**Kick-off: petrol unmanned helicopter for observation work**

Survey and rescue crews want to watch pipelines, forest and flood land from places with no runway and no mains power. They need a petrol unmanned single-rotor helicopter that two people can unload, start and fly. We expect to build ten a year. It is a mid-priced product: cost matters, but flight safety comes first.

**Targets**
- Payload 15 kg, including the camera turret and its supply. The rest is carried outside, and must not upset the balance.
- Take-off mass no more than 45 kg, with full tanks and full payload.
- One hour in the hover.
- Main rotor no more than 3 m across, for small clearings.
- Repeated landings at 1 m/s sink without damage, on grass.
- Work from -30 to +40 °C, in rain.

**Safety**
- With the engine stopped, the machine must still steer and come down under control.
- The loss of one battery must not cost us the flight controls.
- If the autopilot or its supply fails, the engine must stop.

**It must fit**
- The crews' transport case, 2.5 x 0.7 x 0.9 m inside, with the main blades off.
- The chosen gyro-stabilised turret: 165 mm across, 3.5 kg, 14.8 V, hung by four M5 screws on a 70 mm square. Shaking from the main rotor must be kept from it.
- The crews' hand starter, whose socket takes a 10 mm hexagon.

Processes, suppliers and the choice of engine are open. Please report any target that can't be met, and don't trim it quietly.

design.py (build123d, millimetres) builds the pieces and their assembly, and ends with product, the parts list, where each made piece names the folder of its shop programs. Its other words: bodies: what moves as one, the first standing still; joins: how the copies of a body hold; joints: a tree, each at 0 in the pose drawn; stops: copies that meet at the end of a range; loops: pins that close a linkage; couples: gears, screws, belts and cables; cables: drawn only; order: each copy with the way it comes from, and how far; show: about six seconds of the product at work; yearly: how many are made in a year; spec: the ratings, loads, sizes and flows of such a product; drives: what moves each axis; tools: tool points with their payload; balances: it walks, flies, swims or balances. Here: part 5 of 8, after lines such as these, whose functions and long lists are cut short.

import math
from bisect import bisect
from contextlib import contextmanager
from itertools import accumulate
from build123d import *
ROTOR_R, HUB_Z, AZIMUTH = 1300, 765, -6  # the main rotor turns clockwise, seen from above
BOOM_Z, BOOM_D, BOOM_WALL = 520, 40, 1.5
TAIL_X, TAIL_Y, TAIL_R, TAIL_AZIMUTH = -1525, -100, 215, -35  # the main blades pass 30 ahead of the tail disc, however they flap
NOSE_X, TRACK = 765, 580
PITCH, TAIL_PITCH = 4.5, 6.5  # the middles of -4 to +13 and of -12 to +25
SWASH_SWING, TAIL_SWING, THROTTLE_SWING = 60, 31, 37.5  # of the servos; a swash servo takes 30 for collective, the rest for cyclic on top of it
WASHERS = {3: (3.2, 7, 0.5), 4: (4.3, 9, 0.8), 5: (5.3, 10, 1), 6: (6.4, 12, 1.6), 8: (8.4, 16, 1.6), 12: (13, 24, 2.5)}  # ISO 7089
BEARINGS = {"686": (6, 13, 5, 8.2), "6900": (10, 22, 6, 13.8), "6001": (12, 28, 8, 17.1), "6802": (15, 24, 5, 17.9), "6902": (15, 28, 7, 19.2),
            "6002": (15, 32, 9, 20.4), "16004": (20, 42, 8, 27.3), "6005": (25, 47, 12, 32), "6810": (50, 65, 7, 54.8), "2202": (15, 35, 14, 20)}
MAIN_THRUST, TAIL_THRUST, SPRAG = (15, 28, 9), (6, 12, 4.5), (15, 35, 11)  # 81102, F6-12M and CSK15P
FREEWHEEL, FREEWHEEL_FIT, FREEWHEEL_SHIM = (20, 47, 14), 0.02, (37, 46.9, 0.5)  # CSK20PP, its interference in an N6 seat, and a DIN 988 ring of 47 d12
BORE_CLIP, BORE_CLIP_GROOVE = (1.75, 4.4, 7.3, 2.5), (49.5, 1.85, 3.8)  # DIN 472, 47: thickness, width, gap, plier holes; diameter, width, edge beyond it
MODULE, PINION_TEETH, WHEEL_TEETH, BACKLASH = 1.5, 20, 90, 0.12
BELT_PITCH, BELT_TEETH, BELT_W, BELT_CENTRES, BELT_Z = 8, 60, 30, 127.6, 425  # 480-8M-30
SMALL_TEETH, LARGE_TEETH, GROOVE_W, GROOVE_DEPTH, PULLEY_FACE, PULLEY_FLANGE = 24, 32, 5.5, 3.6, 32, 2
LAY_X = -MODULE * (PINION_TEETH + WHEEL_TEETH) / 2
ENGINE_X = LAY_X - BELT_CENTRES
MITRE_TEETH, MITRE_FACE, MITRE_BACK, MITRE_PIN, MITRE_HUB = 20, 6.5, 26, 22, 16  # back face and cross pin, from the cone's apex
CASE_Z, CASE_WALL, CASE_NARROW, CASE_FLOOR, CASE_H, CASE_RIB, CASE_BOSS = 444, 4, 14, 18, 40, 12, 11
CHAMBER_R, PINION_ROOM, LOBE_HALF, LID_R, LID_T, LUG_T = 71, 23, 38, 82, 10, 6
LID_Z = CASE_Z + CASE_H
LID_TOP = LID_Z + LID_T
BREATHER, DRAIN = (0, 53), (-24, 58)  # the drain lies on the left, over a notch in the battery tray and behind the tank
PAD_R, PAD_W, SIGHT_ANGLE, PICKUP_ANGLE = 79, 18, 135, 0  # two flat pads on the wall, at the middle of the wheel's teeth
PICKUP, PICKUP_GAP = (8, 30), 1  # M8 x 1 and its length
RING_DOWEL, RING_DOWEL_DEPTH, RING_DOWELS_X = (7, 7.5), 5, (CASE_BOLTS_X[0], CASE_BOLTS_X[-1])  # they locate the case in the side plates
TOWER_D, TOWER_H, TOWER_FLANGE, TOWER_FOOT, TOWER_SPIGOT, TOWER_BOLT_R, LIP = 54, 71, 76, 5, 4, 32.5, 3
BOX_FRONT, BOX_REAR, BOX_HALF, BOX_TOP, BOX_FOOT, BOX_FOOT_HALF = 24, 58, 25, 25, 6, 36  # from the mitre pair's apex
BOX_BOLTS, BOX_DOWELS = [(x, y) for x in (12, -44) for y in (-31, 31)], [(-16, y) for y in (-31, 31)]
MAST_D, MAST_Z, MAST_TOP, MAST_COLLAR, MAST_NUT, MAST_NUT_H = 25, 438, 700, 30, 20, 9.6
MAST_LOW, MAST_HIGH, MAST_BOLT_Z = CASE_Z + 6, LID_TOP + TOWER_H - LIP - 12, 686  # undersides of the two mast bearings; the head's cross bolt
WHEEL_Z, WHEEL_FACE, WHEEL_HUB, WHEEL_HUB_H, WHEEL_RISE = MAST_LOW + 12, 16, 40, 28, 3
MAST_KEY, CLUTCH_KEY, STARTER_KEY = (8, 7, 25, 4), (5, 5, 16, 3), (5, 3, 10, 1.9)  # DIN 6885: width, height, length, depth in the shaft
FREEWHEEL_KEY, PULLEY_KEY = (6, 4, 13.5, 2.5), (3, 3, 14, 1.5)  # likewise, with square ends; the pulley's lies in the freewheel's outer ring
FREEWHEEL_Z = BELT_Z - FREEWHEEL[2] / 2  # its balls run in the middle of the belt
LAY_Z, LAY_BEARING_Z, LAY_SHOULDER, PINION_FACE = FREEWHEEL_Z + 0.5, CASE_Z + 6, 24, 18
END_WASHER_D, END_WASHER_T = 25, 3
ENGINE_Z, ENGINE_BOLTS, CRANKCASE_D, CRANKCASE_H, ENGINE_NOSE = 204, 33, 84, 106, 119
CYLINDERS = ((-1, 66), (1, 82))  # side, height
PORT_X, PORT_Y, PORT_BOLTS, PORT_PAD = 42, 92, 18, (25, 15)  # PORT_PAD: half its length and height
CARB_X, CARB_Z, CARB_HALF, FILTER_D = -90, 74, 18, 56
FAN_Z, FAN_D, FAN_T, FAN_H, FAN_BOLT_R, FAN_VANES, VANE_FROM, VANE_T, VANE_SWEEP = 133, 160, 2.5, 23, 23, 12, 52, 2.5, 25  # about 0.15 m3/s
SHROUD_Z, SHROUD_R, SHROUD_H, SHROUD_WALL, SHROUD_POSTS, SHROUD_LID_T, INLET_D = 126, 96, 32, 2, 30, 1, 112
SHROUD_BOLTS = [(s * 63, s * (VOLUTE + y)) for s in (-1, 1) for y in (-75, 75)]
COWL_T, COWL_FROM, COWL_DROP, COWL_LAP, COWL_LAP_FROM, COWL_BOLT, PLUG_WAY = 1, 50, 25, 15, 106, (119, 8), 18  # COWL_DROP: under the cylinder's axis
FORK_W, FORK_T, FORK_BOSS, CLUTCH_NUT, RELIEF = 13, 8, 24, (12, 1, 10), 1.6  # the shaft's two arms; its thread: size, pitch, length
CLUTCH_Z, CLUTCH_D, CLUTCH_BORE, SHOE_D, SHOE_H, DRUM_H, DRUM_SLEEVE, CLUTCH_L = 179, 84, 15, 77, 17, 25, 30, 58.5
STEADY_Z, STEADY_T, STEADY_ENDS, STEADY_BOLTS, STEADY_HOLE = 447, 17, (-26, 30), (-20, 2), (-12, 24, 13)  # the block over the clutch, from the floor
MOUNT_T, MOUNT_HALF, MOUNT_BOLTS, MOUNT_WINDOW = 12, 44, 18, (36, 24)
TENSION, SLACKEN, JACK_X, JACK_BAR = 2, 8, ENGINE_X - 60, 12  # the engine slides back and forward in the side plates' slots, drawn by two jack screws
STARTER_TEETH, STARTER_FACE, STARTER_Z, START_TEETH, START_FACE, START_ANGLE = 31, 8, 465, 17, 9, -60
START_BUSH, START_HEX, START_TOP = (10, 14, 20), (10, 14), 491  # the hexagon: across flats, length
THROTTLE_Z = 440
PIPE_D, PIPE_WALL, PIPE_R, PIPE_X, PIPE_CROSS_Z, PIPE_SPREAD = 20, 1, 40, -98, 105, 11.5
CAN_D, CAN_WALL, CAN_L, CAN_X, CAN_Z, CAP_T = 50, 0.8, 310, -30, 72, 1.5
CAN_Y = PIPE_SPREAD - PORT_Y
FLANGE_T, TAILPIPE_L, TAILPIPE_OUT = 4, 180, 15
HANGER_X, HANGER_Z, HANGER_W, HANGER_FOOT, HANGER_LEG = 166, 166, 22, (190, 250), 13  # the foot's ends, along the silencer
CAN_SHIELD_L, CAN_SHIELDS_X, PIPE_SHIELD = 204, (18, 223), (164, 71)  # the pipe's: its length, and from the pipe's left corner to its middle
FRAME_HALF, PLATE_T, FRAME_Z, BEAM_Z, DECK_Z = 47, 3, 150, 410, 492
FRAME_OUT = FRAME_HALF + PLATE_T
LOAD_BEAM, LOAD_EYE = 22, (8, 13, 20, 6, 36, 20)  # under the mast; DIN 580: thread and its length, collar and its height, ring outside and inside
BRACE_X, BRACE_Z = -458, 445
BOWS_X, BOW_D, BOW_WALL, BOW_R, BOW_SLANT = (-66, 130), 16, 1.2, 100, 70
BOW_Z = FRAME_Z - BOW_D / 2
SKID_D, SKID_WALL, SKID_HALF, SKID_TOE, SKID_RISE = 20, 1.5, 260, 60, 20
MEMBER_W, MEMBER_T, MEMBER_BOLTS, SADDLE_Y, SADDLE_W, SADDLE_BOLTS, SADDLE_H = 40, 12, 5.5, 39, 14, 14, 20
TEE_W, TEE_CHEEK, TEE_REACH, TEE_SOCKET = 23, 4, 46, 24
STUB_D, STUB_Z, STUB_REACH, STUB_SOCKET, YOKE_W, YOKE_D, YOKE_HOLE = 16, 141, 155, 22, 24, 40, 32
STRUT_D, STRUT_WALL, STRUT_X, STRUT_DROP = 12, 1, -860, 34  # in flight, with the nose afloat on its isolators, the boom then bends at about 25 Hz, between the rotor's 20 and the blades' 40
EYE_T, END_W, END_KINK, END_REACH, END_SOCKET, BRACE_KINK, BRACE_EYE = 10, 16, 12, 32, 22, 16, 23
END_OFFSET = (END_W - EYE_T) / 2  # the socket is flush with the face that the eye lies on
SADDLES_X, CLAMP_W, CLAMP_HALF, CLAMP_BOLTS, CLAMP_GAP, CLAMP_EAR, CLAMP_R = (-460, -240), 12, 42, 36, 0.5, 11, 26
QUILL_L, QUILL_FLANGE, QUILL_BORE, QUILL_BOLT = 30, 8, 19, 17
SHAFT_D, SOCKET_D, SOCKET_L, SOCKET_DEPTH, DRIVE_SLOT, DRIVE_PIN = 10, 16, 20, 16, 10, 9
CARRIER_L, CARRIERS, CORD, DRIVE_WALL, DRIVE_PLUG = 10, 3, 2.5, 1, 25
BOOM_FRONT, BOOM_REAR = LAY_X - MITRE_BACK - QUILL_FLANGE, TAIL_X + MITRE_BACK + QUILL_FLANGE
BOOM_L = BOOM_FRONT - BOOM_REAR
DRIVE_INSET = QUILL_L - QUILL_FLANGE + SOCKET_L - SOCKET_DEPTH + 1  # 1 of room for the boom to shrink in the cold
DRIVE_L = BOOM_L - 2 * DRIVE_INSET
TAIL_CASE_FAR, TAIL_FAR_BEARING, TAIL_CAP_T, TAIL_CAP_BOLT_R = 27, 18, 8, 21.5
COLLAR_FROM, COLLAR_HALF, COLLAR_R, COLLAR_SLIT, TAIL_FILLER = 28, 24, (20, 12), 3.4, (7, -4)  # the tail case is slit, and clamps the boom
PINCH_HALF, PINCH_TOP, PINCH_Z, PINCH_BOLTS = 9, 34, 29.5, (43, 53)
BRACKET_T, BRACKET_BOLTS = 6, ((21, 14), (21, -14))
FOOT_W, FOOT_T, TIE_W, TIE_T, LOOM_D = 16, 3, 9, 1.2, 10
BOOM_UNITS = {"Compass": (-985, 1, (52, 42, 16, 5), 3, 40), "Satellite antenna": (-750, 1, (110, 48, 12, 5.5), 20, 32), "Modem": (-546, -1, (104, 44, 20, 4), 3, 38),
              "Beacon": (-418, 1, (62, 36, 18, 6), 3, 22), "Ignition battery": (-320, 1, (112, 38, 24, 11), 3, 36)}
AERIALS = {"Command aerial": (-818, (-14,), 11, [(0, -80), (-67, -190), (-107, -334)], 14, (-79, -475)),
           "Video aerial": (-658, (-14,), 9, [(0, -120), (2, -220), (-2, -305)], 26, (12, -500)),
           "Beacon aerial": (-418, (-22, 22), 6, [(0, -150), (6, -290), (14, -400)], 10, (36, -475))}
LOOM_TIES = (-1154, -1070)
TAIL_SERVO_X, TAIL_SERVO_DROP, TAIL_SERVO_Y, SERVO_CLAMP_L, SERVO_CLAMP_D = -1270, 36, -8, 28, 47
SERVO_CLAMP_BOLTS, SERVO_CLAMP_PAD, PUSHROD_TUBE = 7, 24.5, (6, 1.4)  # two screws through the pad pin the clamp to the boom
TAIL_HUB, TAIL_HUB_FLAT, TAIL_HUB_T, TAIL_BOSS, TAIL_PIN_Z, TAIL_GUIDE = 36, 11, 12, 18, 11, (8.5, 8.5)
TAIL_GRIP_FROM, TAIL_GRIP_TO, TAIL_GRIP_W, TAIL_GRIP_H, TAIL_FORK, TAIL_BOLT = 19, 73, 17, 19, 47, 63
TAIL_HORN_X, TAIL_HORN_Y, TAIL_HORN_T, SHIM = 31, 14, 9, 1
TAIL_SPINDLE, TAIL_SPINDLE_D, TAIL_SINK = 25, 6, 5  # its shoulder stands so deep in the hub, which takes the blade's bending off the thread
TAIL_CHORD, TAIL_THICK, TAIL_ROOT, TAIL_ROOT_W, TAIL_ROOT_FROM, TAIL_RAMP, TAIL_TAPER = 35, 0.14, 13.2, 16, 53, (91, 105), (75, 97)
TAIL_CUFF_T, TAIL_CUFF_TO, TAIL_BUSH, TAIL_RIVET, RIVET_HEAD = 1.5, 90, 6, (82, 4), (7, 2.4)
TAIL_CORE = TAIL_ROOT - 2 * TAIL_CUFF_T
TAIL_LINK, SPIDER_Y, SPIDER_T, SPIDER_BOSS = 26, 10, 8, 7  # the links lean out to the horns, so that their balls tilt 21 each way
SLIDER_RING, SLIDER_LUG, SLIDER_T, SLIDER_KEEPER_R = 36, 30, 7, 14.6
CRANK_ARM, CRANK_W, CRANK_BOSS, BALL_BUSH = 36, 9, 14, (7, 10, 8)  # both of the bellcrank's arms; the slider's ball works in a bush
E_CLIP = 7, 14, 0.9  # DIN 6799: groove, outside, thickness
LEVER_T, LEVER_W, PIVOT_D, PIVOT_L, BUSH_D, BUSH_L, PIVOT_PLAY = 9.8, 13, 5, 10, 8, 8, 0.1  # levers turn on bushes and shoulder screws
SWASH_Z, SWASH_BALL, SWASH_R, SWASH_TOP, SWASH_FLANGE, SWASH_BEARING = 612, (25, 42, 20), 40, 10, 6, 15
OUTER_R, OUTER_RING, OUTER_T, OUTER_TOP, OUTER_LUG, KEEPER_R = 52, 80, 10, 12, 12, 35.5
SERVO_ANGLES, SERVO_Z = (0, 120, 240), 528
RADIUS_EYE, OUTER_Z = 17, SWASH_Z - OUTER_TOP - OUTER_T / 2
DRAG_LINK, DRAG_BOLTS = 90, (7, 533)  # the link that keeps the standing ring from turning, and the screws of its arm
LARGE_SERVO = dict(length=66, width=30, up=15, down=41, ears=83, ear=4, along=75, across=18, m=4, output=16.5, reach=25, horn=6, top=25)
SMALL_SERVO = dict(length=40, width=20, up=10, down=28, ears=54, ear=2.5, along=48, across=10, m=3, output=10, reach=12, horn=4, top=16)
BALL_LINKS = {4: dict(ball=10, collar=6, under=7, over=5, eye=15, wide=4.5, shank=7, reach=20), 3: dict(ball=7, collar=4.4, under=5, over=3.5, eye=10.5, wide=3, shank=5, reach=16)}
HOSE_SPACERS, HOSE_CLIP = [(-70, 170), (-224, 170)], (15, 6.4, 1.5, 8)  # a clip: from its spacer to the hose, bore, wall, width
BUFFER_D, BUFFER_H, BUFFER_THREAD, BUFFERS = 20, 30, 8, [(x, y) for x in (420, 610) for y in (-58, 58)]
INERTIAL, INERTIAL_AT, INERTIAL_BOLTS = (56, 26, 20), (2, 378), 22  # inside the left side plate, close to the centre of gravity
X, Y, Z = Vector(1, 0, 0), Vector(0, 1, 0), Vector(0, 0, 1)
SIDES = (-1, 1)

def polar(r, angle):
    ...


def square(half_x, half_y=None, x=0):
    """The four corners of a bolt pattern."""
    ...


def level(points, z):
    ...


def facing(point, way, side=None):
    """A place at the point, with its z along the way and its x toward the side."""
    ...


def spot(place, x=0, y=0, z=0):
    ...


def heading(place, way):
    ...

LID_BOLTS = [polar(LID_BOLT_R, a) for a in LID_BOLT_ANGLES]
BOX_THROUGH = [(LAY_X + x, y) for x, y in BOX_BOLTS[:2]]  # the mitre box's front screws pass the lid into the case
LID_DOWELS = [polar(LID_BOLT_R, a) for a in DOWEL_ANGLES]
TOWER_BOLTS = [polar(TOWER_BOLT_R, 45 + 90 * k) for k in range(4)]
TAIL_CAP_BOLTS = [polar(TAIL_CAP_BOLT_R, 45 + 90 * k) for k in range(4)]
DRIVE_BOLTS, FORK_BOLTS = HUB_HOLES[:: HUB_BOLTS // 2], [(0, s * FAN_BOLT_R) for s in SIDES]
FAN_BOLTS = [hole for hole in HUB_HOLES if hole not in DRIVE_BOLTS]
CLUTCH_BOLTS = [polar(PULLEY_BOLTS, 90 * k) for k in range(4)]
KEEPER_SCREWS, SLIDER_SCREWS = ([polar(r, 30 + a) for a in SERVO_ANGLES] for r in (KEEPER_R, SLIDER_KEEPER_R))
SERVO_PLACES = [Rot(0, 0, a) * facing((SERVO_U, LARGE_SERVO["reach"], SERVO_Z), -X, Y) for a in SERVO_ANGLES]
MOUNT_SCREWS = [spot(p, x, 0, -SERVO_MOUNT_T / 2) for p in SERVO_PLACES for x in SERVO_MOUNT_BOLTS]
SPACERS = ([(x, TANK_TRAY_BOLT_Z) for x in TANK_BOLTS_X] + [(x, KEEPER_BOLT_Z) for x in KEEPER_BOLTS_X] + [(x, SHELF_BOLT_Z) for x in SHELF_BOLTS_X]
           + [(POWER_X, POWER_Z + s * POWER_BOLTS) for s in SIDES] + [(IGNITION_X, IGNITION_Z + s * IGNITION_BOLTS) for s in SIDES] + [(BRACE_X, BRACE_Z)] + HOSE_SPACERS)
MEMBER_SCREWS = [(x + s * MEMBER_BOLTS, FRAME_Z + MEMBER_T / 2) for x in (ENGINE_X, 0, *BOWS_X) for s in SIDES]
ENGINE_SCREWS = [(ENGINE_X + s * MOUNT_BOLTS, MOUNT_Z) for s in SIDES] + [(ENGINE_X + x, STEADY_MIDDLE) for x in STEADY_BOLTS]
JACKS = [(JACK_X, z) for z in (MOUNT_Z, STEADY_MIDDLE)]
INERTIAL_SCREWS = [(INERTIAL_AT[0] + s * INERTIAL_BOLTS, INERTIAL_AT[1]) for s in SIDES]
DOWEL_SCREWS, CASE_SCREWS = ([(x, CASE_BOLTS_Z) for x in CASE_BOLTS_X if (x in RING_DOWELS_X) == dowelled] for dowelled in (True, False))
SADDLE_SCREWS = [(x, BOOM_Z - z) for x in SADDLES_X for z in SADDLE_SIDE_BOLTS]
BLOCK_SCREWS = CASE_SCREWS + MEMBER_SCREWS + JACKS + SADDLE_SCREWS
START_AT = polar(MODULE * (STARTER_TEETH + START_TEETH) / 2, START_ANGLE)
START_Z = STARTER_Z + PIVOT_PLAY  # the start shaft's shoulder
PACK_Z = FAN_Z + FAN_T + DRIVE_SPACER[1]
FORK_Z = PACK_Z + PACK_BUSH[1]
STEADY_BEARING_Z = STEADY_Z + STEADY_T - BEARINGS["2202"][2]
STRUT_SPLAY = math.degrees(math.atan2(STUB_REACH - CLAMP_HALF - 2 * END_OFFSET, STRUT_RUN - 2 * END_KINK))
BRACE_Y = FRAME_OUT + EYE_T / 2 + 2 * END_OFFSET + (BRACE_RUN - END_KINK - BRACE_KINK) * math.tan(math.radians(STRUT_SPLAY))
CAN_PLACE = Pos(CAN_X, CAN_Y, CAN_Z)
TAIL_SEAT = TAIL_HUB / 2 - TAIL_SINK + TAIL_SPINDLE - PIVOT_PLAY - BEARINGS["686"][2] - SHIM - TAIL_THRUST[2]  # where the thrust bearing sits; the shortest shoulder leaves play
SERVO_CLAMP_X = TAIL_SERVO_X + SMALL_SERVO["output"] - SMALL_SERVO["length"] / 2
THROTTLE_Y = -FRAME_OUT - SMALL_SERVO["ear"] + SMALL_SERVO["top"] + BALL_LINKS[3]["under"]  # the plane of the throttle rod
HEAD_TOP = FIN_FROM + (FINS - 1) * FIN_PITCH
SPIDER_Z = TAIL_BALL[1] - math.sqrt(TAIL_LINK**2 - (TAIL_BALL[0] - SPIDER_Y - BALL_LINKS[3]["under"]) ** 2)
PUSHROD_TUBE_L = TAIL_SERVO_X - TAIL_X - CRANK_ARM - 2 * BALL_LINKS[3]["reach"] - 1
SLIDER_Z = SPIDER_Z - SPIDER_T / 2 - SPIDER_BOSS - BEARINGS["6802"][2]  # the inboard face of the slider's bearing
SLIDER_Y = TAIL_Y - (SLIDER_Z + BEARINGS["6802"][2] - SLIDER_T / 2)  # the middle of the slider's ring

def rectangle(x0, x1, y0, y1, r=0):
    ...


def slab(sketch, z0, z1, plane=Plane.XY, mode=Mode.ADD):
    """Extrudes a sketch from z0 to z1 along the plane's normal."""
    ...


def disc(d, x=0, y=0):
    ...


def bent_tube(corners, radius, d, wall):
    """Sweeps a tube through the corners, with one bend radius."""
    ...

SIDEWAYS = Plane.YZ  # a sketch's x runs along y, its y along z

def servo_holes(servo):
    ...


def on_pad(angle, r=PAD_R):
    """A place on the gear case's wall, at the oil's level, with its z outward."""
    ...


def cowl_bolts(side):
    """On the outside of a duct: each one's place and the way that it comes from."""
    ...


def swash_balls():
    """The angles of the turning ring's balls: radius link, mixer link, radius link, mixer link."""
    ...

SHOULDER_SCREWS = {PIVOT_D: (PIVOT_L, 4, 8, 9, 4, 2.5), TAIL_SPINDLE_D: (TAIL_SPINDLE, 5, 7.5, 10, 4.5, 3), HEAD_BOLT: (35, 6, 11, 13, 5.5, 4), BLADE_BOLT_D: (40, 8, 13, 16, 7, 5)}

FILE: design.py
def aerial_stem(name):
    _, ties, d, corners, _, _ = AERIALS[name]
    with BuildPart() as stem:
        slab(rectangle(-FOOT_W / 2, FOOT_W / 2, -BOOM_D / 2 - FOOT_T, 3 - BOOM_D / 2, 1) - disc(BOOM_D), min(ties) - TIE_W / 2 - 2, max(*ties, 2) + TIE_W / 2 + 2, SIDEWAYS)
        bent_tube([(0, 0, 1 - BOOM_D / 2 - FOOT_T)] + [(x, 0, z) for x, z in corners], 100, d, 0)
    return stem.part


def aerial_sleeve(name):
    *_, corners, d, end = AERIALS[name]
    before, start, end = (Vector(x, 0, z) for x, z in (corners[-2], corners[-1], end))
    way = (start - before).normalized()
    with BuildPart() as part:
        bent_tube([start, start + way * 20, end], 40, d, 0)
    return part.part


def cable_tie(feet):
    """Round the boom and the loom on its left, and round no foot, one above, or one above and one below."""
    boom, loom = [((0, 0), BOOM_D / 2)], [(((BOOM_D + LOOM_D) / 2, 0), LOOM_D / 2 + 0.5)]
    foot = lambda side: [((s * side * (FOOT_W / 2 - 1), side * (BOOM_D / 2 + FOOT_T - 1)), 1) for s in (1, -1)]
    shapes = boom + foot(-1) * (feet > 1) + loom + foot(1) * (feet > 0)
    with BuildPart() as tie:
        slab(band(shapes, TIE_T) - band(shapes, 0), -TIE_W / 2, TIE_W / 2, SIDEWAYS)
    return tie.part


def band(circles, gap):
    """The outline that is stretched round circles (centre, radius), listed anticlockwise, so far off them."""
    rounds = [(Vector(*c), r + gap) for c, r in circles]
    tangents = []
    for (a, ra), (b, rb) in zip(rounds, rounds[1:] + rounds[:1]):
        normal = (b - a).normalized().rotate(Axis.Z, -math.degrees(math.acos((ra - rb) / (b - a).length)))
        tangents.append((a + normal * ra, b + normal * rb, normal))
    edges = []
    for (centre, r), (_, start, n0), (end, onward, n1) in zip(rounds, tangents[-1:] + tangents, tangents):
        turn = math.degrees(math.atan2(n0.cross(n1).Z, n0.dot(n1))) % 360
        edges += [Edge.make_three_point_arc(start, centre + n0.rotate(Axis.Z, turn / 2) * r, end), Edge.make_line(end, onward)]
    return Face(Wire(edges))


# ---- Where each copy stands, what it moves with, and the order in which it goes in
PLACES, BODIES, JOINS, JOINTS, LOOPS, ORDER = {}, {"frame": []}, [], [], [], []
BENCHES = [ORDER]
HERE = Location()


def place(name, places, body="frame"):
    """Notes copies of a piece, and gives their names."""
    known = PLACES.setdefault(name, [])
    places = places if isinstance(places, list) else [places]
    names = [f"{name}-{len(known) + k + 1}" for k in range(len(places))]
    known += places
    BODIES.setdefault(body, []).extend(names)
    return names


def step(names, way=None, travel=0, **words):
    BENCHES[-1].append({"put": names, **({"from": list(Vector(way).normalized()), "travel": travel} if way is not None else {}), **words})


def put(name, places, way=None, travel=0, body="frame", **words):
    """Notes copies and the step that brings them in; gives the first one's name."""
    names = place(name, places, body)
    step(names, way, travel, **words)
    return names[0]


@contextmanager
def group(name, way=None, travel=0, **words):
    """What is put inside this is built aside, and then brought in as one."""
    BENCHES.append([])
    yield
    ORDER.append({"group": name, "steps": BENCHES.pop()})
    step(["@" + name], way, travel, **words)


def join(a, b, how):
    JOINS.append([a, b, how])


def joint(name, kind, on, moves, at, axis, **words):
    JOINTS.append({"name": name, "type": kind, "on": on, "moves": moves, "at": list(Vector(at)), "axis": list(Vector(axis).normalized()), **words})


def screws(m, length, points, way, body="frame", kind="Screw"):
    """Screws with their heads on the points, from the way that they are driven. Those in tapped holes get thread-locker."""
    return put(f"{kind} M{m}x{length}", [facing(p, way) for p in points], way, length + 2, body)


def washers(m, points, way, body="frame", travel=3):
    """Washers on the points; gives their outer faces."""
    put(f"Washer M{m}", [facing(p, way) for p in points], way, travel, body)
    return [Vector(p) + way * WASHERS[m][2] for p in points]


def bolts(m, length, points, way, grip, body="frame", kind="Screw"):
    screws(m, length, points, way, body, kind)
    put(f"Lock nut M{m}", [facing(Vector(p) - way * grip, -way) for p in points], -way, length - grip + 2, body)


def fitted_bolt(name, d, point, way, grip, body):
    """A shoulder screw with washer and lock nut; its shoulder stops short of the far face, so that the nut squeezes."""
    length, m, thread, *_ = SHOULDER_SCREWS[d]
    put(name, facing(point - way * length, way), way, length + thread + 2, body)
    put(f"Washer M{m}", facing(point - way * grip, -way), -way, thread + 2, body)
    put(f"Lock nut M{m}", facing(point - way * (grip + WASHERS[m][2]), -way), -way, thread + 2, body)


def key_in(name, size, d, at, body):
    """at: on the shaft's axis, at the key's lower end."""
    put(name, at * Pos(d / 2 - size[3], 0, 0), heading(at, X), size[3] + 2, body)


def panel_unit(name, at, panel, *onward):
    """A unit with a threaded bush, from behind a panel, and its nut."""
    put(name, at, path=[list(heading(at, Z) * -30), *onward])
    put("Panel nut", at * Pos(0, 0, panel), heading(at, Z), 26)


def bearing(size, at, way, travel, inner, outer):
    rings = place(f"Bearing {size} inner", at, inner) + place(f"Bearing {size} outer", at, outer)
    step(rings, way, travel)
    return rings


def thrust_bearing(name, at, way, travel, shaft, housing):
    step(place(f"{name} thrust race", at, housing) + place(f"{name} thrust washer", at, shaft), way, travel)


def bush(at, host, body, name="Pivot bush"):
    join(put(name, at, heading(at, Z), 12, body), host, "press")


def pivot(at, body):
    """A shoulder screw; its lever stands PIVOT_PLAY over the place."""
    put("Pivot screw", at, heading(at, Z), 20, body)


def spring_pin_in(name, at, shaft, body):
    join(put(name, at, heading(at, Z), 20, body), shaft, "press")


class End:
    """Where a ball sits on a lever: the lever's body, the point on its face, the way its screw comes from, and the screw's length."""

    def __init__(self, body, face, way, m=4, length=20):
        self.body, self.way, self.m, self.length = body, Vector(way).normalized(), m, length
        self.centre = Vector(face) + self.way * BALL_LINKS[m]["under"]

    def ball(self):
        return place(f"Link ball M{self.m}", facing(self.centre, self.way), self.body)

    def socket(self, toward, body, name=None):
        along = (toward - self.centre).normalized()
        return place(name or f"Link socket M{self.m}", facing(self.centre, self.way - along * self.way.dot(along), along), body)

    def screw(self):
        screws(self.m, self.length, [self.centre + self.way * BALL_LINKS[self.m]["over"]], self.way, self.body)


def ball_link(name, a, b, way, travel=15, tube_=None):
    """A threaded rod with a ball link on each end, from a to b; their screws follow. Turning a link on its rod sets the length."""
    along, span, reach = (b.centre - a.centre).normalized(), (b.centre - a.centre).length, BALL_LINKS[a.m]["reach"]
    length, middle = math.floor(span - reach - 2), facing((a.centre + b.centre) / 2, along)
    with group(name, way, travel):
        rod = put(f"Rod M{a.m}x{length}", middle * Pos(0, 0, length / 2), body=name)
        if tube_:
            join(put("Pushrod tube", middle * Pos(0, 0, -tube_ / 2), along, length, name), rod, "glue")
        step(a.socket(b.centre, name) + a.ball(), -along, reach)
        step(b.socket(a.centre, name) + b.ball(), along, reach)
    joint(name, "ball", a.body, name, a.centre, along)
    LOOPS.append({"between": [name, b.body], "type": "ball", "at": list(b.centre), "axis": list(b.way)})


def servo(kind, name, at, way, travel, swing, clock=0):
    """A servo with its driven joint, its horn set on the spline at that angle; gives the horn's end."""
    size = LARGE_SERVO if kind == "Swash" else SMALL_SERVO
    step(parts := place(f"{kind} servo", at) + place(f"{kind} servo horn", at * Rot(0, 0, clock), name + " horn"), way, travel)
    joint(name, "hinge", "frame", name + " horn", at.position, heading(at, Z), range=[-swing, swing])
    SERVOS[name] = parts
    return End(name + " horn", spot(at * Rot(0, 0, clock), -size["reach"], 0, size["top"]), heading(at, Z), size["m"], 20 if size["m"] == 4 else 12)


def on_side(points, side, y=FRAME_OUT):
    return [(x, side * y, z) for x, z in points]


def plate_screws(side, plain, washered=(), dowelled=()):
    """From outside a side plate, at points (x, z). Slots, pilot holes and ring dowels have washers."""
    for length, points in ((12, plain), (14, washered), (20, dowelled)):
        if points:
            heads = on_side(points, side)
            screws(5, length, heads if points is plain else washers(5, heads, side * Y), side * Y)


SERVOS = {}
ROTOR = Rot(0, 0, AZIMUTH)
HUB = Pos(0, 0, HUB_Z) * ROTOR
HALVES = (("A", HERE), ("B", Rot(0, 0, 180)))
ENGINE = Pos(ENGINE_X, 0, ENGINE_Z)
APEX, TAIL_APEX = Vector(LAY_X, 0, BOOM_Z), Vector(TAIL_X, 0, BOOM_Z)
TAIL = facing((TAIL_X, TAIL_Y, BOOM_Z), -Y, X)
TAIL_ROTOR = TAIL * Rot(0, 0, TAIL_AZIMUTH)
SWASH = Pos(0, 0, SWASH_Z)
PICKUP_AT = on_pad(PICKUP_ANGLE, MODULE * (WHEEL_TEETH + 2) / 2 + PICKUP_GAP)
# Each clip's spacer, its y, and the side on which it holds its hose or leads
CLIPS = {"feed": (2, -14, -Z), "vent top": (3, 20, -X), "vent foot": (1, 20, -X), "engine front": (11, 20, Z), "engine rear": (12, 0, Z), "leads rear": (5, 20, Z), "leads front": (9, 20, Z)}


def clip_place(name):
    k, y, way = CLIPS[name]
    return facing((SPACERS[k][0], y, SPACERS[k][1]), Y, way)


def build_gearbox():
    """The spur gears stand half their face deep in 140 ml of gear oil, filled at the breather to the middle of the sight glass. Both mitre pairs run in fluid grease, behind sealed bearings.
    Lid, tower and mitre box are bedded on liquid gasket, and the threads in the wall are sealed."""
    case = put("Gear case", Pos(0, 0, CASE_Z))
    join(put("Shaft seal", Pos(LAY_X, 0, CASE_Z), -Z, 8), case, "press")
    for side in SIDES:
        for point in on_side(DOWEL_SCREWS, side, FRAME_HALF - RING_DOWEL_DEPTH):
            join(put("Ring dowel", facing(point, side * Y), side * Y, 10), case, "press")
    for x, y in LID_DOWELS:
        join(put("Dowel 4x16", Pos(x, y, LID_Z - 9), Z, 12), case, "press")
    with group("layshaft", Z, 70):
        layshaft = put("Layshaft", Pos(LAY_X, 0, LAY_Z), body="layshaft")
        join(bearing("16004", Pos(LAY_X, 0, LAY_BEARING_Z), -Z, 45, "layshaft", "frame")[0], layshaft, "press")
    with group("mast", Z, 80):
        put("Mast", Pos(0, 0, MAST_Z) * ROTOR, body="rotor")
        bearing("6005", Pos(0, 0, MAST_HIGH), -Z, 125, "rotor", "frame")
        put("Mast sleeve", Pos(0, 0, WHEEL_Z + WHEEL_HUB_H), -Z, 110, "rotor")
        key_in("Mast key", MAST_KEY, MAST_D, ROTOR * Pos(0, 0, WHEEL_Z + 1.5), "rotor")
        put("Main gear", Pos(0, 0, WHEEL_Z) * ROTOR, -Z, 52, "rotor")
        bearing("6005", Pos(0, 0, MAST_LOW), -Z, 24, "rotor", "frame")
        put("Mast nut", Pos(0, 0, MAST_LOW - MAST_NUT_H), -Z, 14, "rotor")
    join(bearing("6001", Pos(LAY_X, 0, LID_Z), Z, 30, "layshaft", "frame")[0], layshaft, "press")
    with group("lid", Z, 220):
        lid = put("Case lid", Pos(0, 0, LID_Z))
        for x, y in BOX_DOWELS:
            join(put("Dowel 4x12", Pos(LAY_X + x, y, LID_TOP - LUG_T), -Z, 14), lid, "press")
    screws(4, 20, level(LID_BOLTS, LID_TOP), Z)
    put("Breather plug", Pos(*BREATHER, LID_TOP), Z, 8)
    put("Mast tower", Pos(0, 0, LID_TOP), Z, 215)
    screws(4, 14, level(TOWER_BOLTS, LID_TOP + TOWER_FOOT), Z)
    mitre = facing(APEX, -Z, polar(1, 180 / MITRE_TEETH))
    put("Mitre gear", mitre, Z, 20, "layshaft")
    spring_pin_in("Spring pin 3x16", facing(spot(mitre, z=MITRE_PIN), -heading(mitre, X)), layshaft, "layshaft")
    lugs = []
    for k, (at, angle) in enumerate(zip(SERVO_PLACES, SERVO_ANGLES), 1):
        out = Vector(*polar(1, angle))
        with group(f"servo unit {k}", Z, 60):
            put("Servo mount", at)
            horn = servo("Swash", f"servo {k}", at, Z, 40, SWASH_SWING)
            screws(4, 12, [spot(at, x, y, LARGE_SERVO["ear"]) for x, y in servo_holes(LARGE_SERVO)], -out)
            lugs.append(End("swash outer", out * (OUTER_R - BALL_LINKS[4]["under"]) + OUTER_Z * Z, out))
            ball_link(f"servo rod {k}", horn, lugs[-1], -out)
            horn.screw()
    with group("mitre box", Z, 40):
        put("Mitre box", Pos(APEX))
        put("Filler plug", Pos(APEX + BOX_TOP * Z), Z, 8)
        put("Drag link arm", facing((LAY_X + BOX_FRONT, 0, 0), X, Y), X, 5)
        screws(4, 10, [(LAY_X + BOX_FRONT + PLATE_T, s * DRAG_BOLTS[0], DRAG_BOLTS[1]) for s in SIDES], X)
    screws(4, 25, level(BOX_THROUGH, LID_TOP + BOX_FOOT), Z)
    screws(4, 12, [(LAY_X + x, y, LID_TOP + BOX_FOOT) for x, y in BOX_BOLTS[2:]], Z)
    screws(4, 16, [(p.X, p.Y, LID_TOP - LUG_T) for p in MOUNT_SCREWS], -Z)
    sight, pickup = on_pad(SIGHT_ANGLE), on_pad(PICKUP_ANGLE)
    put("Sight glass", sight, heading(sight, Z), 10)
    put("Rotor pickup", PICKUP_AT, heading(pickup, Z), 12)  # it counts the wheel's teeth, and so reads the rotor in autorotation too
    put("Pickup nut", pickup, heading(pickup, Z), PICKUP[1] - 6)
    freewheel = Pos(LAY_X, 0, FREEWHEEL_Z)
    put("Layshaft sleeve", freewheel * Pos(0, 0, FREEWHEEL[2]), -Z, 35, "layshaft")  # its bore is sealed with thread-locker
    key_in("Freewheel key", FREEWHEEL_KEY, FREEWHEEL[0], Pos(LAY_X, 0, LAY_Z), "layshaft")
    with group("freewheel", -Z, 35):  # drawn locked, as under power; in autorotation the layshaft overruns the pulley
        pulley = put("Large pulley", Pos(LAY_X, 0, BELT_Z + PULLEY_FACE / 2 + PULLEY_FLANGE) * Rot(180, 0, 0), body="layshaft")
        put("Pulley shim", freewheel * Pos(0, 0, FREEWHEEL[2]), -Z, 30, "layshaft")  # it shuts the keyway in the lip
        put("Pulley key", freewheel * Pos(FREEWHEEL[1] / 2 - PULLEY_KEY[3], 0, 0), -Z, 30, "layshaft")
        join(put("Main sprag bearing", freewheel, -Z, 30, "layshaft"), pulley, "press")  # its outer ring drives anticlockwise, seen from above
        put("Pulley circlip", freewheel * Pos(0, 0, -BORE_CLIP[0]), -Z, 12, "layshaft")
    put("End washer", freewheel * Pos(0, 0, -END_WASHER_T), -Z, 12, "layshaft")
    screws(6, 14, [spot(freewheel, z=-END_WASHER_T)], -Z, "layshaft")
    return lugs


def build_engine():
    throttle = ENGINE * facing((CARB_X, 0, CARB_Z), -Y, X)
    caps = [ENGINE * facing((0, side * HEAD_TOP, height), side * Y, -X) for side, height in CYLINDERS]
    step(place("Engine", ENGINE) + place("Crankshaft", ENGINE, "crank") + place("Carburettor", ENGINE) + place("Throttle lever", throttle, "throttle lever") + place("Plug cap", caps))
    put("Engine mount", ENGINE, -Z, 35)
    screws(6, 20, [spot(ENGINE, x, y, -MOUNT_T) for x, y in square(ENGINE_BOLTS)], -Z)
    with group("shroud", Z, 160):
        put("Fan shroud", ENGINE * Pos(0, 0, SHROUD_Z))
        for name, side in zip(("Right cowl", "Left cowl"), SIDES):
            put(name, ENGINE, -Z, COWL_LAP + 2)
            for at, way in cowl_bolts(side):
                bolts(3, 8, [ENGINE.position + at + way * COWL_T], way, COWL_T + SHROUD_WALL, kind="Button screw")
    screws(4, 10, [spot(ENGINE, x, y, SHROUD_Z + SHROUD_WALL) for x, y in square(SHROUD_POSTS)], Z, kind="Button screw")
    put("Fan", ENGINE * Pos(0, 0, FAN_Z), Z, 150, "crank")
    screws(5, 12, [spot(ENGINE, x, y, FAN_Z + FAN_T) for x, y in FAN_BOLTS], Z, "crank")
    put("Shroud lid", ENGINE * Pos(0, 0, SHROUD_Z + SHROUD_H), Z, 125)
    screws(3, 8, [spot(ENGINE, x, y, SHROUD_Z + SHROUD_H + SHROUD_LID_T) for x, y in SHROUD_BOLTS], Z, kind="Button screw")
    put("Drive spacer", [ENGINE * Pos(x, y, FAN_Z + FAN_T) for x, y in DRIVE_BOLTS], Z, 35, "crank")
    with group("clutch shaft", Z, 25):
        put("Clutch shaft", ENGINE * Pos(0, 0, FORK_Z), body="crank")
        put("Disc pack", ENGINE * Pos(0, 0, PACK_Z), -Z, 5, "crank")
        screws(5, 12, [spot(ENGINE, x, y, PACK_Z) for x, y in FORK_BOLTS], -Z, "crank")
    screws(5, 20, [spot(ENGINE, x, y, FORK_Z) for x, y in DRIVE_BOLTS], Z, "crank")
    clutch = ENGINE * Pos(0, 0, CLUTCH_Z)
    key_in("Clutch key", CLUTCH_KEY, CLUTCH_BORE, clutch * Pos(0, 0, 0.5), "crank")
    step(place("Clutch shoes", clutch, "crank") + place("Clutch drum", clutch, "crank"), Z, 110)  # drawn engaged; at idle the drum stands still
    put("Small pulley", clutch * Pos(0, 0, DRUM_H - 1), Z, 85, "crank")
    screws(4, 35, [spot(clutch, x, y, DRUM_H - 1 + PULLEY_FLANGE + PULLEY_FACE - 4.5) for x, y in CLUTCH_BOLTS], Z, "crank")
    put("Crank sleeve", clutch * Pos(0, 0, CLUTCH_L), Z, 48, "crank")
    joint("throttle spindle", "hinge", "frame", "throttle lever", throttle.position, Y)
    return End("throttle lever", spot(throttle, -SMALL_SERVO["reach"], 0, -THROTTLE_Y - BALL_LINKS[3]["under"]), -Y, 3, 12)


def fit_starter():
    """The block over the clutch, with the start shaft; then the gear that this drives."""
    x, y = ENGINE_X + START_AT[0], START_AT[1]
    mesh, clip = Rot(0, 0, START_ANGLE), START_Z - START_BUSH[2] - 2 * PIVOT_PLAY - E_CLIP[2] - 0.025
    with group("clutch block", Z, 45):
        block = put("Clutch block", Pos(ENGINE_X, 0, STEADY_Z))
        join(bearing("2202", Pos(ENGINE_X, 0, STEADY_BEARING_Z), Z, 16, "crank", "frame")[1], block, "press")
        join(put("Start bush", Pos(x, y, STARTER_Z - START_BUSH[2]), Z, 22), block, "press")
        put("Start shaft", Pos(x, y, START_Z) * mesh, Z, 26, "starter")
        put("Start clip", Pos(x, y, clip), -X, 12, "starter")
    put("Starter shim", Pos(ENGINE_X, 0, STARTER_Z - SHIM), Z, 28, "crank")
    key_in("Starter key", STARTER_KEY, CLUTCH_BORE, Pos(ENGINE_X, 0, STARTER_Z + 0.3), "crank")
    with group("starter gear", Z, 28):  # drawn locked, as in starting; once the engine fires, it overruns the gear
        sprag = put("Sprag bearing", Pos(ENGINE_X, 0, STARTER_Z), body="crank")
        join(put("Starter gear", Pos(ENGINE_X, 0, STARTER_Z + (SPRAG[2] - STARTER_FACE) / 2) * mesh, Z, 12, "crank"), sprag, "press")
    put("Crank nut", Pos(washers(CLUTCH_NUT[0], [(ENGINE_X, 0, STARTER_Z + SPRAG[2])], Z, "crank", 12)[0]), Z, 10, "crank")
    joint("starter", "hinge", "frame", "starter", (x, y, START_Z), -Z)


def build_exhaust():
    along = heading(CAN_PLACE, X)
    on_can = lambda x: CAN_PLACE * facing((x, 0, 0), X, Y)
    can = put("Silencer can", on_can(0))
    inlet = put("Inlet cap", on_can(-CAP_T), -along, 5)
    join(inlet, can, "weld")
    outlet = put("Outlet cap", on_can(CAN_L), along, 5)
    join(outlet, can, "weld")
    join(put("Tailpipe", on_can(CAN_L + TAILPIPE_OUT - TAILPIPE_L), along, TAILPIPE_L), outlet, "weld")
    join(put("Silencer hanger", facing((HANGER_X, -FRAME_OUT - BUFFER_H, HANGER_Z), -Y, X), Z, 10), can, "weld")
    for name, (side, height) in zip(("Right header", "Left header"), CYLINDERS):
        port = spot(ENGINE, PORT_X, side * PORT_Y, height)
        pipe = put(name, Pos(port), -along, 20)
        join(pipe, inlet, "weld")
        join(put("Exhaust flange", facing(port, X, Y), -X, 8), pipe, "weld")
    corner = Vector(PIPE_X, PORT_Y, PIPE_CROSS_Z)
    across = (Vector(PIPE_X, CAN_Y + PIPE_SPREAD, CAN_Z) - corner).normalized()
    crossing = facing(corner + across * PIPE_SHIELD[1], across.cross(X), across)
    join(put("Pipe shield", crossing, -heading(crossing, Z), 30), "Left header-1", "weld")
    for x in CAN_SHIELDS_X:
        join(put("Silencer shield", CAN_PLACE * Pos(x, 0, 0), -Z, 40), can, "weld")

def build_frame():
    """Each block is screwed to the left plate as it goes in, and each spacer stands in that plate on its pilot."""
    put("Side plate", facing((0, FRAME_OUT, 0), -Y, X))
    with group("gearbox", -Y, 200):
        lugs = build_gearbox()
    plate_screws(1, CASE_SCREWS, dowelled=DOWEL_SCREWS)
    put("Spacer", [facing(p, Y) for p in on_side(SPACERS, -1, FRAME_HALF)], -Y, 20)
    plate_screws(1, [], SPACERS[6:10] + HOSE_SPACERS)
    for name, (k, _, way) in CLIPS.items():
        join(put("Hose clip", clip_place(name), way, 10), f"Spacer-{k + 1}", "snap")
    put("Inertial unit", facing((INERTIAL_AT[0], FRAME_HALF, INERTIAL_AT[1]), -Y, X), -Y, 10)
    screws(4, 10, on_side(INERTIAL_SCREWS, 1), Y)
    put("Cross member", [Pos(x, 0, FRAME_Z) for x in BOWS_X], -Y, 20)
    put("Load beam", Pos(0, 0, FRAME_Z), -Y, 20)
    with group("yoke", -Z, 25):
        yoke = put("Strut yoke", Pos(ENGINE_X, 0, STUB_Z))
        for side in SIDES:
            join(put("Strut stub", facing((ENGINE_X, side * (FRAME_HALF - STUB_SOCKET), STUB_Z), side * Y), side * Y, STUB_SOCKET + 2), yoke, "glue")
    plate_screws(1, MEMBER_SCREWS)
    put("Load eye", facing((0, 0, FRAME_Z), -Z), -Z, LOAD_EYE[1] + 2)
    with group("engine", -Y, 230):
        throttle = build_engine()
    # The belt runs open, as the rotors do: it stands still at idle, and nobody is near once the clutch bites.
    put("Drive belt", Pos(ENGINE_X, 0, BELT_Z), in_place="wound")  # an endless belt, looped over both pulleys with the engine slid forward
    fit_starter()
    put("Jack bar", [Pos(x, 0, z) for x, z in JACKS], -Y, 20)
    put("Boom saddle", [facing((x, 0, BOOM_Z), X, Y) for x in SADDLES_X], -Y, 20)
    plate_screws(1, JACKS + SADDLE_SCREWS, ENGINE_SCREWS)
    put("Screw M5x35", [facing((x - JACK_BAR / 2, 0, z), -X) for x, z in JACKS], path=[[-37, 0, 0], [0, -90, 0]])
    with group("right plate", -Y, 130):
        put("Side plate", facing((0, -FRAME_HALF, 0), -Y, X))
        put("Exhaust mount", facing((HANGER_X, -FRAME_OUT, HANGER_Z), -Y), -Y, 5)
        screws(6, 10, [(HANGER_X, -FRAME_HALF, HANGER_Z)], Y)
    plate_screws(-1, BLOCK_SCREWS, ENGINE_SCREWS + HOSE_SPACERS, DOWEL_SCREWS)
    at = facing((ENGINE_X + CARB_X, -FRAME_OUT - SMALL_SERVO["ear"], THROTTLE_Z), Y, X)
    horn = servo("Small", "throttle", at, -Y, 25, THROTTLE_SWING)
    screws(3, 6, [spot(at, x, y) for x, y in servo_holes(SMALL_SERVO)], -Y)
    ball_link("throttle rod", horn, throttle, -X, 10)
    horn.screw()
    throttle.screw()
    return lugs


def fit_exhaust():
    with group("exhaust", -Z, 260):
        build_exhaust()
    screws(5, 12, [spot(ENGINE, PORT_X + FLANGE_T, side * PORT_Y + s * PORT_BOLTS, height) for side, height in CYLINDERS for s in SIDES], X)
    screws(6, 8, [(HANGER_X, -FRAME_OUT - BUFFER_H - CAP_T, HANGER_Z)], -Y)


def build_landing_gear():
    for x in BOWS_X:
        with group(f"bow at {x}", -Z, 40):
            bow = put("Landing bow", Pos(x, 0, BOW_Z))
            for side in SIDES:
                tee = facing((x, side * TRACK / 2, SKID_D / 2), side * X, side * Y)
                join(put("Skid tee", tee, -heading(tee * Rot(0, 0, 90 - BOW_SLANT), Y), 30), bow, "glue")
        for side in SIDES:
            join(put("Bow saddle", facing((x, side * SADDLE_Y, BOW_Z), -Y, X), -Z, 28), bow, "clamp")
        screws(5, 30, level(square(SADDLE_BOLTS, SADDLE_Y, x), FRAME_Z - CLAMP_GAP - SADDLE_H), -Z)
    for side in SIDES:
        put("Skid", Pos(0, side * TRACK / 2, SKID_D / 2), -Z, 20)
        bolts(4, 35, [(x, side * (TRACK / 2 + SKID_D / 2 + TEE_CHEEK), SKID_D / 2) for x in BOWS_X], side * Y, SKID_D + 2 * TEE_CHEEK)


def build_quill(name, at):
    """at: on the quill's flange, z into the boom, x down."""
    with group(name, -heading(at, Z), 60):
        quill = put("Quill", facing(at.position, heading(at, Z), Y))
        for z, way in ((0, -1), (QUILL_L - BEARINGS["6900"][2], 1)):
            join(bearing("6900", at * Pos(0, 0, z), heading(at, Z) * way, 10, "tail drive", "frame")[1], quill, "press")
        shaft = put("Stub shaft", at, heading(at, Z), 50, "tail drive")
        put("Mitre gear", at * Pos(0, 0, -MITRE_BACK), -heading(at, Z), 18, "tail drive")
        spring_pin_in("Spring pin 3x16", facing(spot(at, z=MITRE_PIN - MITRE_BACK), heading(at, X)), shaft, "tail drive")


def build_tail_rotor():
    out = -Y
    with group("slider", out, 75):
        slider = TAIL_ROTOR * Pos(0, 0, SLIDER_Z)
        ring_ = put("Slider ring", TAIL * Pos(0, 0, SLIDER_Z + BEARINGS["6802"][2] - SLIDER_T), body="slider ring")
        inner, outer = bearing("6802", slider, out, 8, "slider", "slider ring")
        join(outer, ring_, "press")
        keepers = [spot(TAIL, x, y, SLIDER_Z + BEARINGS["6802"][2]) for x, y in SLIDER_SCREWS]
        screws(3, 6, washers(3, keepers, out, "slider ring"), out, "slider ring", "Button screw")
        sleeve_ = put("Slider sleeve", slider, -out, 30, "slider")
        spider = put("Pitch spider", TAIL_ROTOR * Pos(0, 0, SPIDER_Z), out, 25, "slider")
        join(spider, sleeve_, "press")
        join(put("Dowel 3x36", TAIL_ROTOR * Pos(*TAIL_GUIDE, SPIDER_Z - SPIDER_T / 2), out, 12, "slider"), spider, "press")
    joint("tail slider", "slide", "tail rotor", "slider", TAIL.position, out)
    joint("slider ring", "hinge", "slider", "slider ring", spot(TAIL, z=SLIDER_Z), out)
    put("Tail hub", TAIL_ROTOR, out, 32, "tail rotor")
    spring_pin_in("Spring pin 3x18", facing(spot(TAIL_ROTOR, z=TAIL_PIN_Z), heading(TAIL_ROTOR, X)), "Tail shaft-1", "tail rotor")
    for k in range(1, 5):
        arm = TAIL_ROTOR * Rot(0, 0, 90 * (k - 1))
        grip, body, along = arm * Rot(-TAIL_PITCH, 0, 0), f"tail grip {k}", heading(arm, X)
        at = lambda x: facing(spot(arm, x), along)
        put("Tail shim", at(TAIL_HUB / 2), along, 5, "tail rotor")
        with group(body, along, 10):
            holder = put("Tail grip", grip, body=body)
            join(bearing("686", at(TAIL_GRIP_FROM), -along, 8, "tail rotor", body)[1], holder, "press")
            thrust_bearing("Tail", at(TAIL_SEAT), along, 50, "tail rotor", body)
            put("Tail shim", at(TAIL_SEAT + TAIL_THRUST[2]), along, 45, "tail rotor")
            join(bearing("686", at(TAIL_SEAT + TAIL_THRUST[2] + SHIM), along, 45, "tail rotor", body)[1], holder, "press")
        put("Tail spindle", at(TAIL_HUB / 2 - TAIL_SINK), along, 70, "tail rotor")
        joint(f"tail pitch {k}", "hinge", "tail rotor", body, spot(arm, TAIL_SEAT), along)
        a = End("slider", spot(arm, TAIL_HORN_X, SPIDER_Y, SPIDER_Z), heading(arm, Y), 3, 14)
        b = End(body, spot(grip, TAIL_HORN_X, TAIL_HORN_Y), heading(grip, Y), 3, 14)
        step(a.socket(b.centre, f"tail link {k}", "Tail link") + [place("Tail link ball", facing(e.centre, e.way), e.body)[0] for e in (a, b)], a.way, 8)
        a.screw()
        b.screw()
        joint(f"tail link {k}", "ball", "slider", f"tail link {k}", a.centre, b.centre - a.centre)
        LOOPS.append({"between": [f"tail link {k}", body], "type": "ball", "at": list(b.centre), "axis": list(b.way)})
        with group(f"tail blade {k}", along, 30):
            blade_, up = put("Tail blade", grip * Rot(180, 0, 0), body=body), heading(grip, Z)
            for face in (grip, grip * Rot(180, 0, 0)):
                join(put("Tail cuff", face * Pos(0, 0, TAIL_CORE / 2), heading(face, Z), 5, body), blade_, "glue")
            join(put("Tail bush", grip * Pos(TAIL_BOLT, 0, -TAIL_ROOT / 2), up, 15, body), blade_, "glue")
            put("Tail rivet", grip * Pos(TAIL_RIVET[0], 0, TAIL_ROOT / 2), up, 18, body)
        bolts(4, 25, [spot(grip, TAIL_BOLT, 0, TAIL_GRIP_H / 2)], heading(grip, Z), TAIL_GRIP_H, body)


def build_boom():
    boom = put("Boom", facing((BOOM_FRONT, 0, BOOM_Z), -X, Y))
    with group("drive tube", X, DRIVE_L + 60):
        shaft = put("Drive tube", facing((BOOM_FRONT - DRIVE_INSET, 0, BOOM_Z), -X, Z), body="tail drive")
        for k in range(CARRIERS, 0, -1):
            x = BOOM_FRONT - BOOM_L * k / (CARRIERS + 1)
            with group(f"carrier {k}", X, BOOM_FRONT - x):
                carrier = put("Bearing carrier", facing((x, 0, BOOM_Z), X))
                inner, outer = bearing("6900", facing((x + CARRIER_L - BEARINGS["6900"][2], 0, BOOM_Z), X), X, 8, "tail drive", "frame")
                seal = put("Carrier O-ring", facing((x + CARRIER_L / 2, 0, BOOM_Z), X), X, 12)
            join(outer, carrier, "press")
            join(inner, shaft, "glue")
            join(seal, boom, "press")
        for x, way in ((0, X), (DRIVE_L, -X)):
            end = facing((BOOM_FRONT - DRIVE_INSET - x, 0, BOOM_Z), -way, Z)
            plug = put("Drive plug", end, way, DRIVE_PLUG + 2, "tail drive")
            join(plug, shaft, "glue")
            spring_pin_in("Spring pin 3x16", facing(spot(end, z=DRIVE_PIN), Z), plug, "tail drive")
    join(put("Tail servo clamp", Pos(TAIL_SERVO_X, 0, BOOM_Z), -X, 220), boom, "clamp")
    ears = lambda y: [(SERVO_CLAMP_X + s * SERVO_CLAMP_BOLTS, y, BOOM_Z + SERVO_CLAMP_D / 2 + 4.5) for s in SIDES]
    washers(3, ears(6), Y)
    bolts(3, 20, washers(3, ears(-6), -Y), -Y, 12 + 2 * WASHERS[3][2])
    put("Tapping screw", [facing((SERVO_CLAMP_X + s * SERVO_CLAMP_BOLTS, -SERVO_CLAMP_PAD, BOOM_Z), -Y) for s in SIDES], -Y, 12)
    build_quill("front quill", facing(APEX - X * MITRE_BACK, -X, -Z))
    build_quill("rear quill", facing(TAIL_APEX + X * MITRE_BACK, X, -Z))
    with group("tail case", -X, 50):
        case = put("Tail case", Pos(TAIL_APEX))
        join(bearing("6900", facing(TAIL_APEX + Y * TAIL_FAR_BEARING, Y), -Y, 55, "tail rotor", "frame")[1], case, "press")
        put("Filler plug", Pos(TAIL_APEX + Vector(*TAIL_FILLER, BOX_HALF)), Z, 8)
        put("Bellcrank bracket", Pos(TAIL_APEX - Z * BOX_HALF), -Z, 5)
        screws(3, 12, [TAIL_APEX + Vector(x, y, -BOX_HALF - BRACKET_T) for x, y in BRACKET_BOLTS], -Z)
    join(case, boom, "clamp")
    screws(4, 20, [TAIL_APEX + Vector(x, -PINCH_HALF, PINCH_Z) for x in PINCH_BOLTS], -Y)
    for side in SIDES:
        screws(4, 14, [TAIL_APEX + Vector(MITRE_BACK + QUILL_BOLT, side * COLLAR_HALF, 0)], side * Y)
    with group("tail shaft", -Y, 55):
        shaft = put("Tail shaft", TAIL_ROTOR, body="tail rotor")
        mitre = facing(TAIL_APEX, -Y, X) * Rot(0, 0, -45)
        put("Mitre gear", mitre, -Y, 100, "tail rotor")
        spring_pin_in("Spring pin 3x16", facing(spot(mitre, z=MITRE_PIN), heading(mitre, X)), shaft, "tail rotor")
    with group("tail cap", -Y, 85):
        at = facing(TAIL_APEX - Y * MITRE_BACK, -Y, X)
        join(put("Tail cap", at), bearing("6900", at, Y, 12, "tail rotor", "frame")[1], "press")
    screws(3, 10, [spot(at, x, y, TAIL_CAP_T / 2) for x, y in TAIL_CAP_BOLTS], -Y)
    build_tail_rotor()
    under = TAIL_APEX + Vector(CRANK_ARM, SLIDER_Y, -BOX_HALF - BRACKET_T)
    crank = Pos(under - Z * (LEVER_T + PIVOT_PLAY))
    lug = End("slider ring", TAIL_APEX + Vector(0, SLIDER_Y, -SLIDER_LUG), -Z, 3, 14)
    put("Slider ball", facing(lug.centre, -Z), -Z, 5, "slider ring")
    lug.screw()
    with group("bellcrank", -Z, 15):
        lever_ = put("Bellcrank", crank, body="bellcrank")
        bush(crank, lever_, "bellcrank")
        bush(crank * Pos(-CRANK_ARM, 0, 0), lever_, "bellcrank", "Ball bush")
    pivot(facing(under, -Z), "frame")
    joint("bellcrank", "hinge", "frame", "bellcrank", under, Z)
    LOOPS.append({"between": ["bellcrank", "slider ring"], "at": list(lug.centre), "axis": [0, 0, 1]})
    at = facing((TAIL_SERVO_X, TAIL_SERVO_Y, BOOM_Z - TAIL_SERVO_DROP), -Y, X)
    horn = servo("Small", "tail servo", at, -Y, 35, TAIL_SWING, 90)
    put("Tapping screw", [facing(spot(at, x, y, SMALL_SERVO["ear"]), -Y) for x, y in servo_holes(SMALL_SERVO)], -Y, 12)
    arm = End("bellcrank", spot(crank, 0, CRANK_ARM), -Z, 3, 14)
    ball_link("tail pushrod", horn, arm, -Y - Z, 8, PUSHROD_TUBE_L)
    horn.screw()
    arm.screw()


def build_stay(name, tube_, ends, side):
    """A tube with a fitting bonded on each end; ends: the piece, its eye's centre and its kink, the upper one first."""
    (_, a, _), (_, b, _) = ends
    run = Vector(b.X - a.X, 0, b.Z - a.Z).normalized()
    eyes = [facing(a, run.cross(side * Y), run), facing(b, run.cross(side * Y), -run)]
    sockets = [eye * Pos(kink, END_OFFSET) * Rot(0, 0, STRUT_SPLAY) for eye, (_, _, kink) in zip(eyes, ends)]
    with group(name, side * Y, 45):
        stay = put(tube_, facing(spot(sockets[0], END_REACH - END_SOCKET + 0.5), heading(sockets[0], X)))
        for eye, socket, (piece, _, _) in zip(eyes, sockets, ends):
            join(put(piece, eye, -heading(socket, X), END_SOCKET + 2), stay, "glue")


def fit_boom():
    with group("boom", -X, 60):
        build_boom()
    for side in SIDES:
        screws(4, 14, [APEX + Vector(-MITRE_BACK - QUILL_BOLT, side * BOX_HALF, 0)], side * Y)
    put("Strut saddle", facing((STRUT_X, 0, BOOM_Z), X, Y), -Z, 25)
    for x in (*SADDLES_X, STRUT_X):
        join(put("Boom cap", facing((x, 0, BOOM_Z), X, Y), Z, 25), "Boom-1", "clamp")
        screws(5, 20, [(x, s * CLAMP_BOLTS, BOOM_Z + CLAMP_GAP + CLAMP_EAR) for s in SIDES], Z)
    for k, (side, name) in enumerate(zip(SIDES, ("right", "left")), 1):
        top = Vector(BRACE_X, side * (FRAME_OUT + EYE_T / 2), BRACE_Z)
        build_stay(name + " brace", "Frame brace", [("Strut end", top, END_KINK), ("Brace eye", Vector(ENGINE_X, side * BRACE_Y, STUB_Z), BRACE_KINK)], side)
        join(f"Brace eye-{k}", f"Strut stub-{k}", "glue")  # retaining compound, which lets go when warmed
        screws(5, 25, [top + Y * side * EYE_T / 2], side * Y)
        eyes = [Vector(STRUT_X, side * (CLAMP_HALF + EYE_T / 2), BOOM_Z - STRUT_DROP), Vector(ENGINE_X, side * (STUB_REACH + EYE_T / 2), STUB_Z)]
        build_stay(name + " strut", "Boom strut", [("Strut end", eye, END_KINK) for eye in eyes], side)
        screws(5, 20, [eye + Y * side * EYE_T / 2 for eye in eyes], side * Y)


def fit_boom_units():
    feet = {x: [] for x in LOOM_TIES}
    for name, (x, side, _, _, ties) in BOOM_UNITS.items():
        unit = put(name, Pos(x, 0, BOOM_Z) * Rot(0, 90 - 90 * side, 0), side * Z, 10)
        for s in SIDES:
            feet[x + s * ties] = [(unit, side)]
    for name, (x, ties, *_) in AERIALS.items():
        step(aerial := place(name, Pos(x, 0, BOOM_Z)) + place(name + " sleeve", Pos(x, 0, BOOM_Z)), -Z, 8)
        for offset in ties:
            feet.setdefault(x + offset, []).append((aerial[0], -1))
    for x, held in feet.items():
        turn = Rot(0, 180 * any(side < 0 for _, side in held), 0)
        tie = put(("Loom tie", "Unit tie", "Beacon tie")[len(held)], Pos(x, 0, BOOM_Z) * turn, in_place="tied")
        for copy in ["Boom-1"] + [unit for unit, _ in held]:
            join(tie, copy, "tie")


def swash_end(k):
    way = heading(ROTOR, polar(1, swash_balls()[k]))
    return End("swash inner", way * (SWASH_R - BALL_LINKS[4]["under"]) + SWASH_Z * Z, way)


def build_swashplate(lugs):
    with group("swashplate", Z, 120):
        outer = put("Swash outer", SWASH, body="swash outer")
        low = SWASH_Z - OUTER_TOP - OUTER_T
        rings = bearing("6810", Pos(0, 0, low), -Z, 10, "swash inner", "swash outer")
        screws(4, 8, washers(4, level(KEEPER_SCREWS, low), -Z, "swash outer"), -Z, "swash outer", "Button screw")
        inner = put("Swash inner", SWASH * ROTOR, Z, 20, "swash inner")
        put("Swash circlip", Pos(0, 0, low - 2), -Z, 6, "swash inner")
        step(ball := place("Swash ball", SWASH, "swash ball") + place("Swash ball seat", SWASH, "swash inner"), Z, 24)
    for a, b in ((rings[0], inner), (rings[1], outer), (ball[1], inner)):
        join(a, b, "press")
    post_, ring_ = End("frame", (LAY_X + BOX_FRONT + PLATE_T, DRAG_LINK, OUTER_Z), X), End("swash outer", (BALL_LINKS[4]["under"] - OUTER_R, 0, OUTER_Z), -X)
    ball_link("drag link", post_, ring_, Z, 40)
    for end in (*lugs, ring_):
        end.screw()
    bolts(4, 20, [post_.centre + X * BALL_LINKS[4]["over"]], X, BALL_LINKS[4]["over"] + BALL_LINKS[4]["under"] + PLATE_T)
    joint("collective", "slide", "rotor", "swash ball", SWASH.position, Z)
    joint("cyclic", "ball", "swash ball", "swash inner", SWASH.position, Z)
    joint("swash bearing", "hinge", "swash inner", "swash outer", SWASH.position, Z)
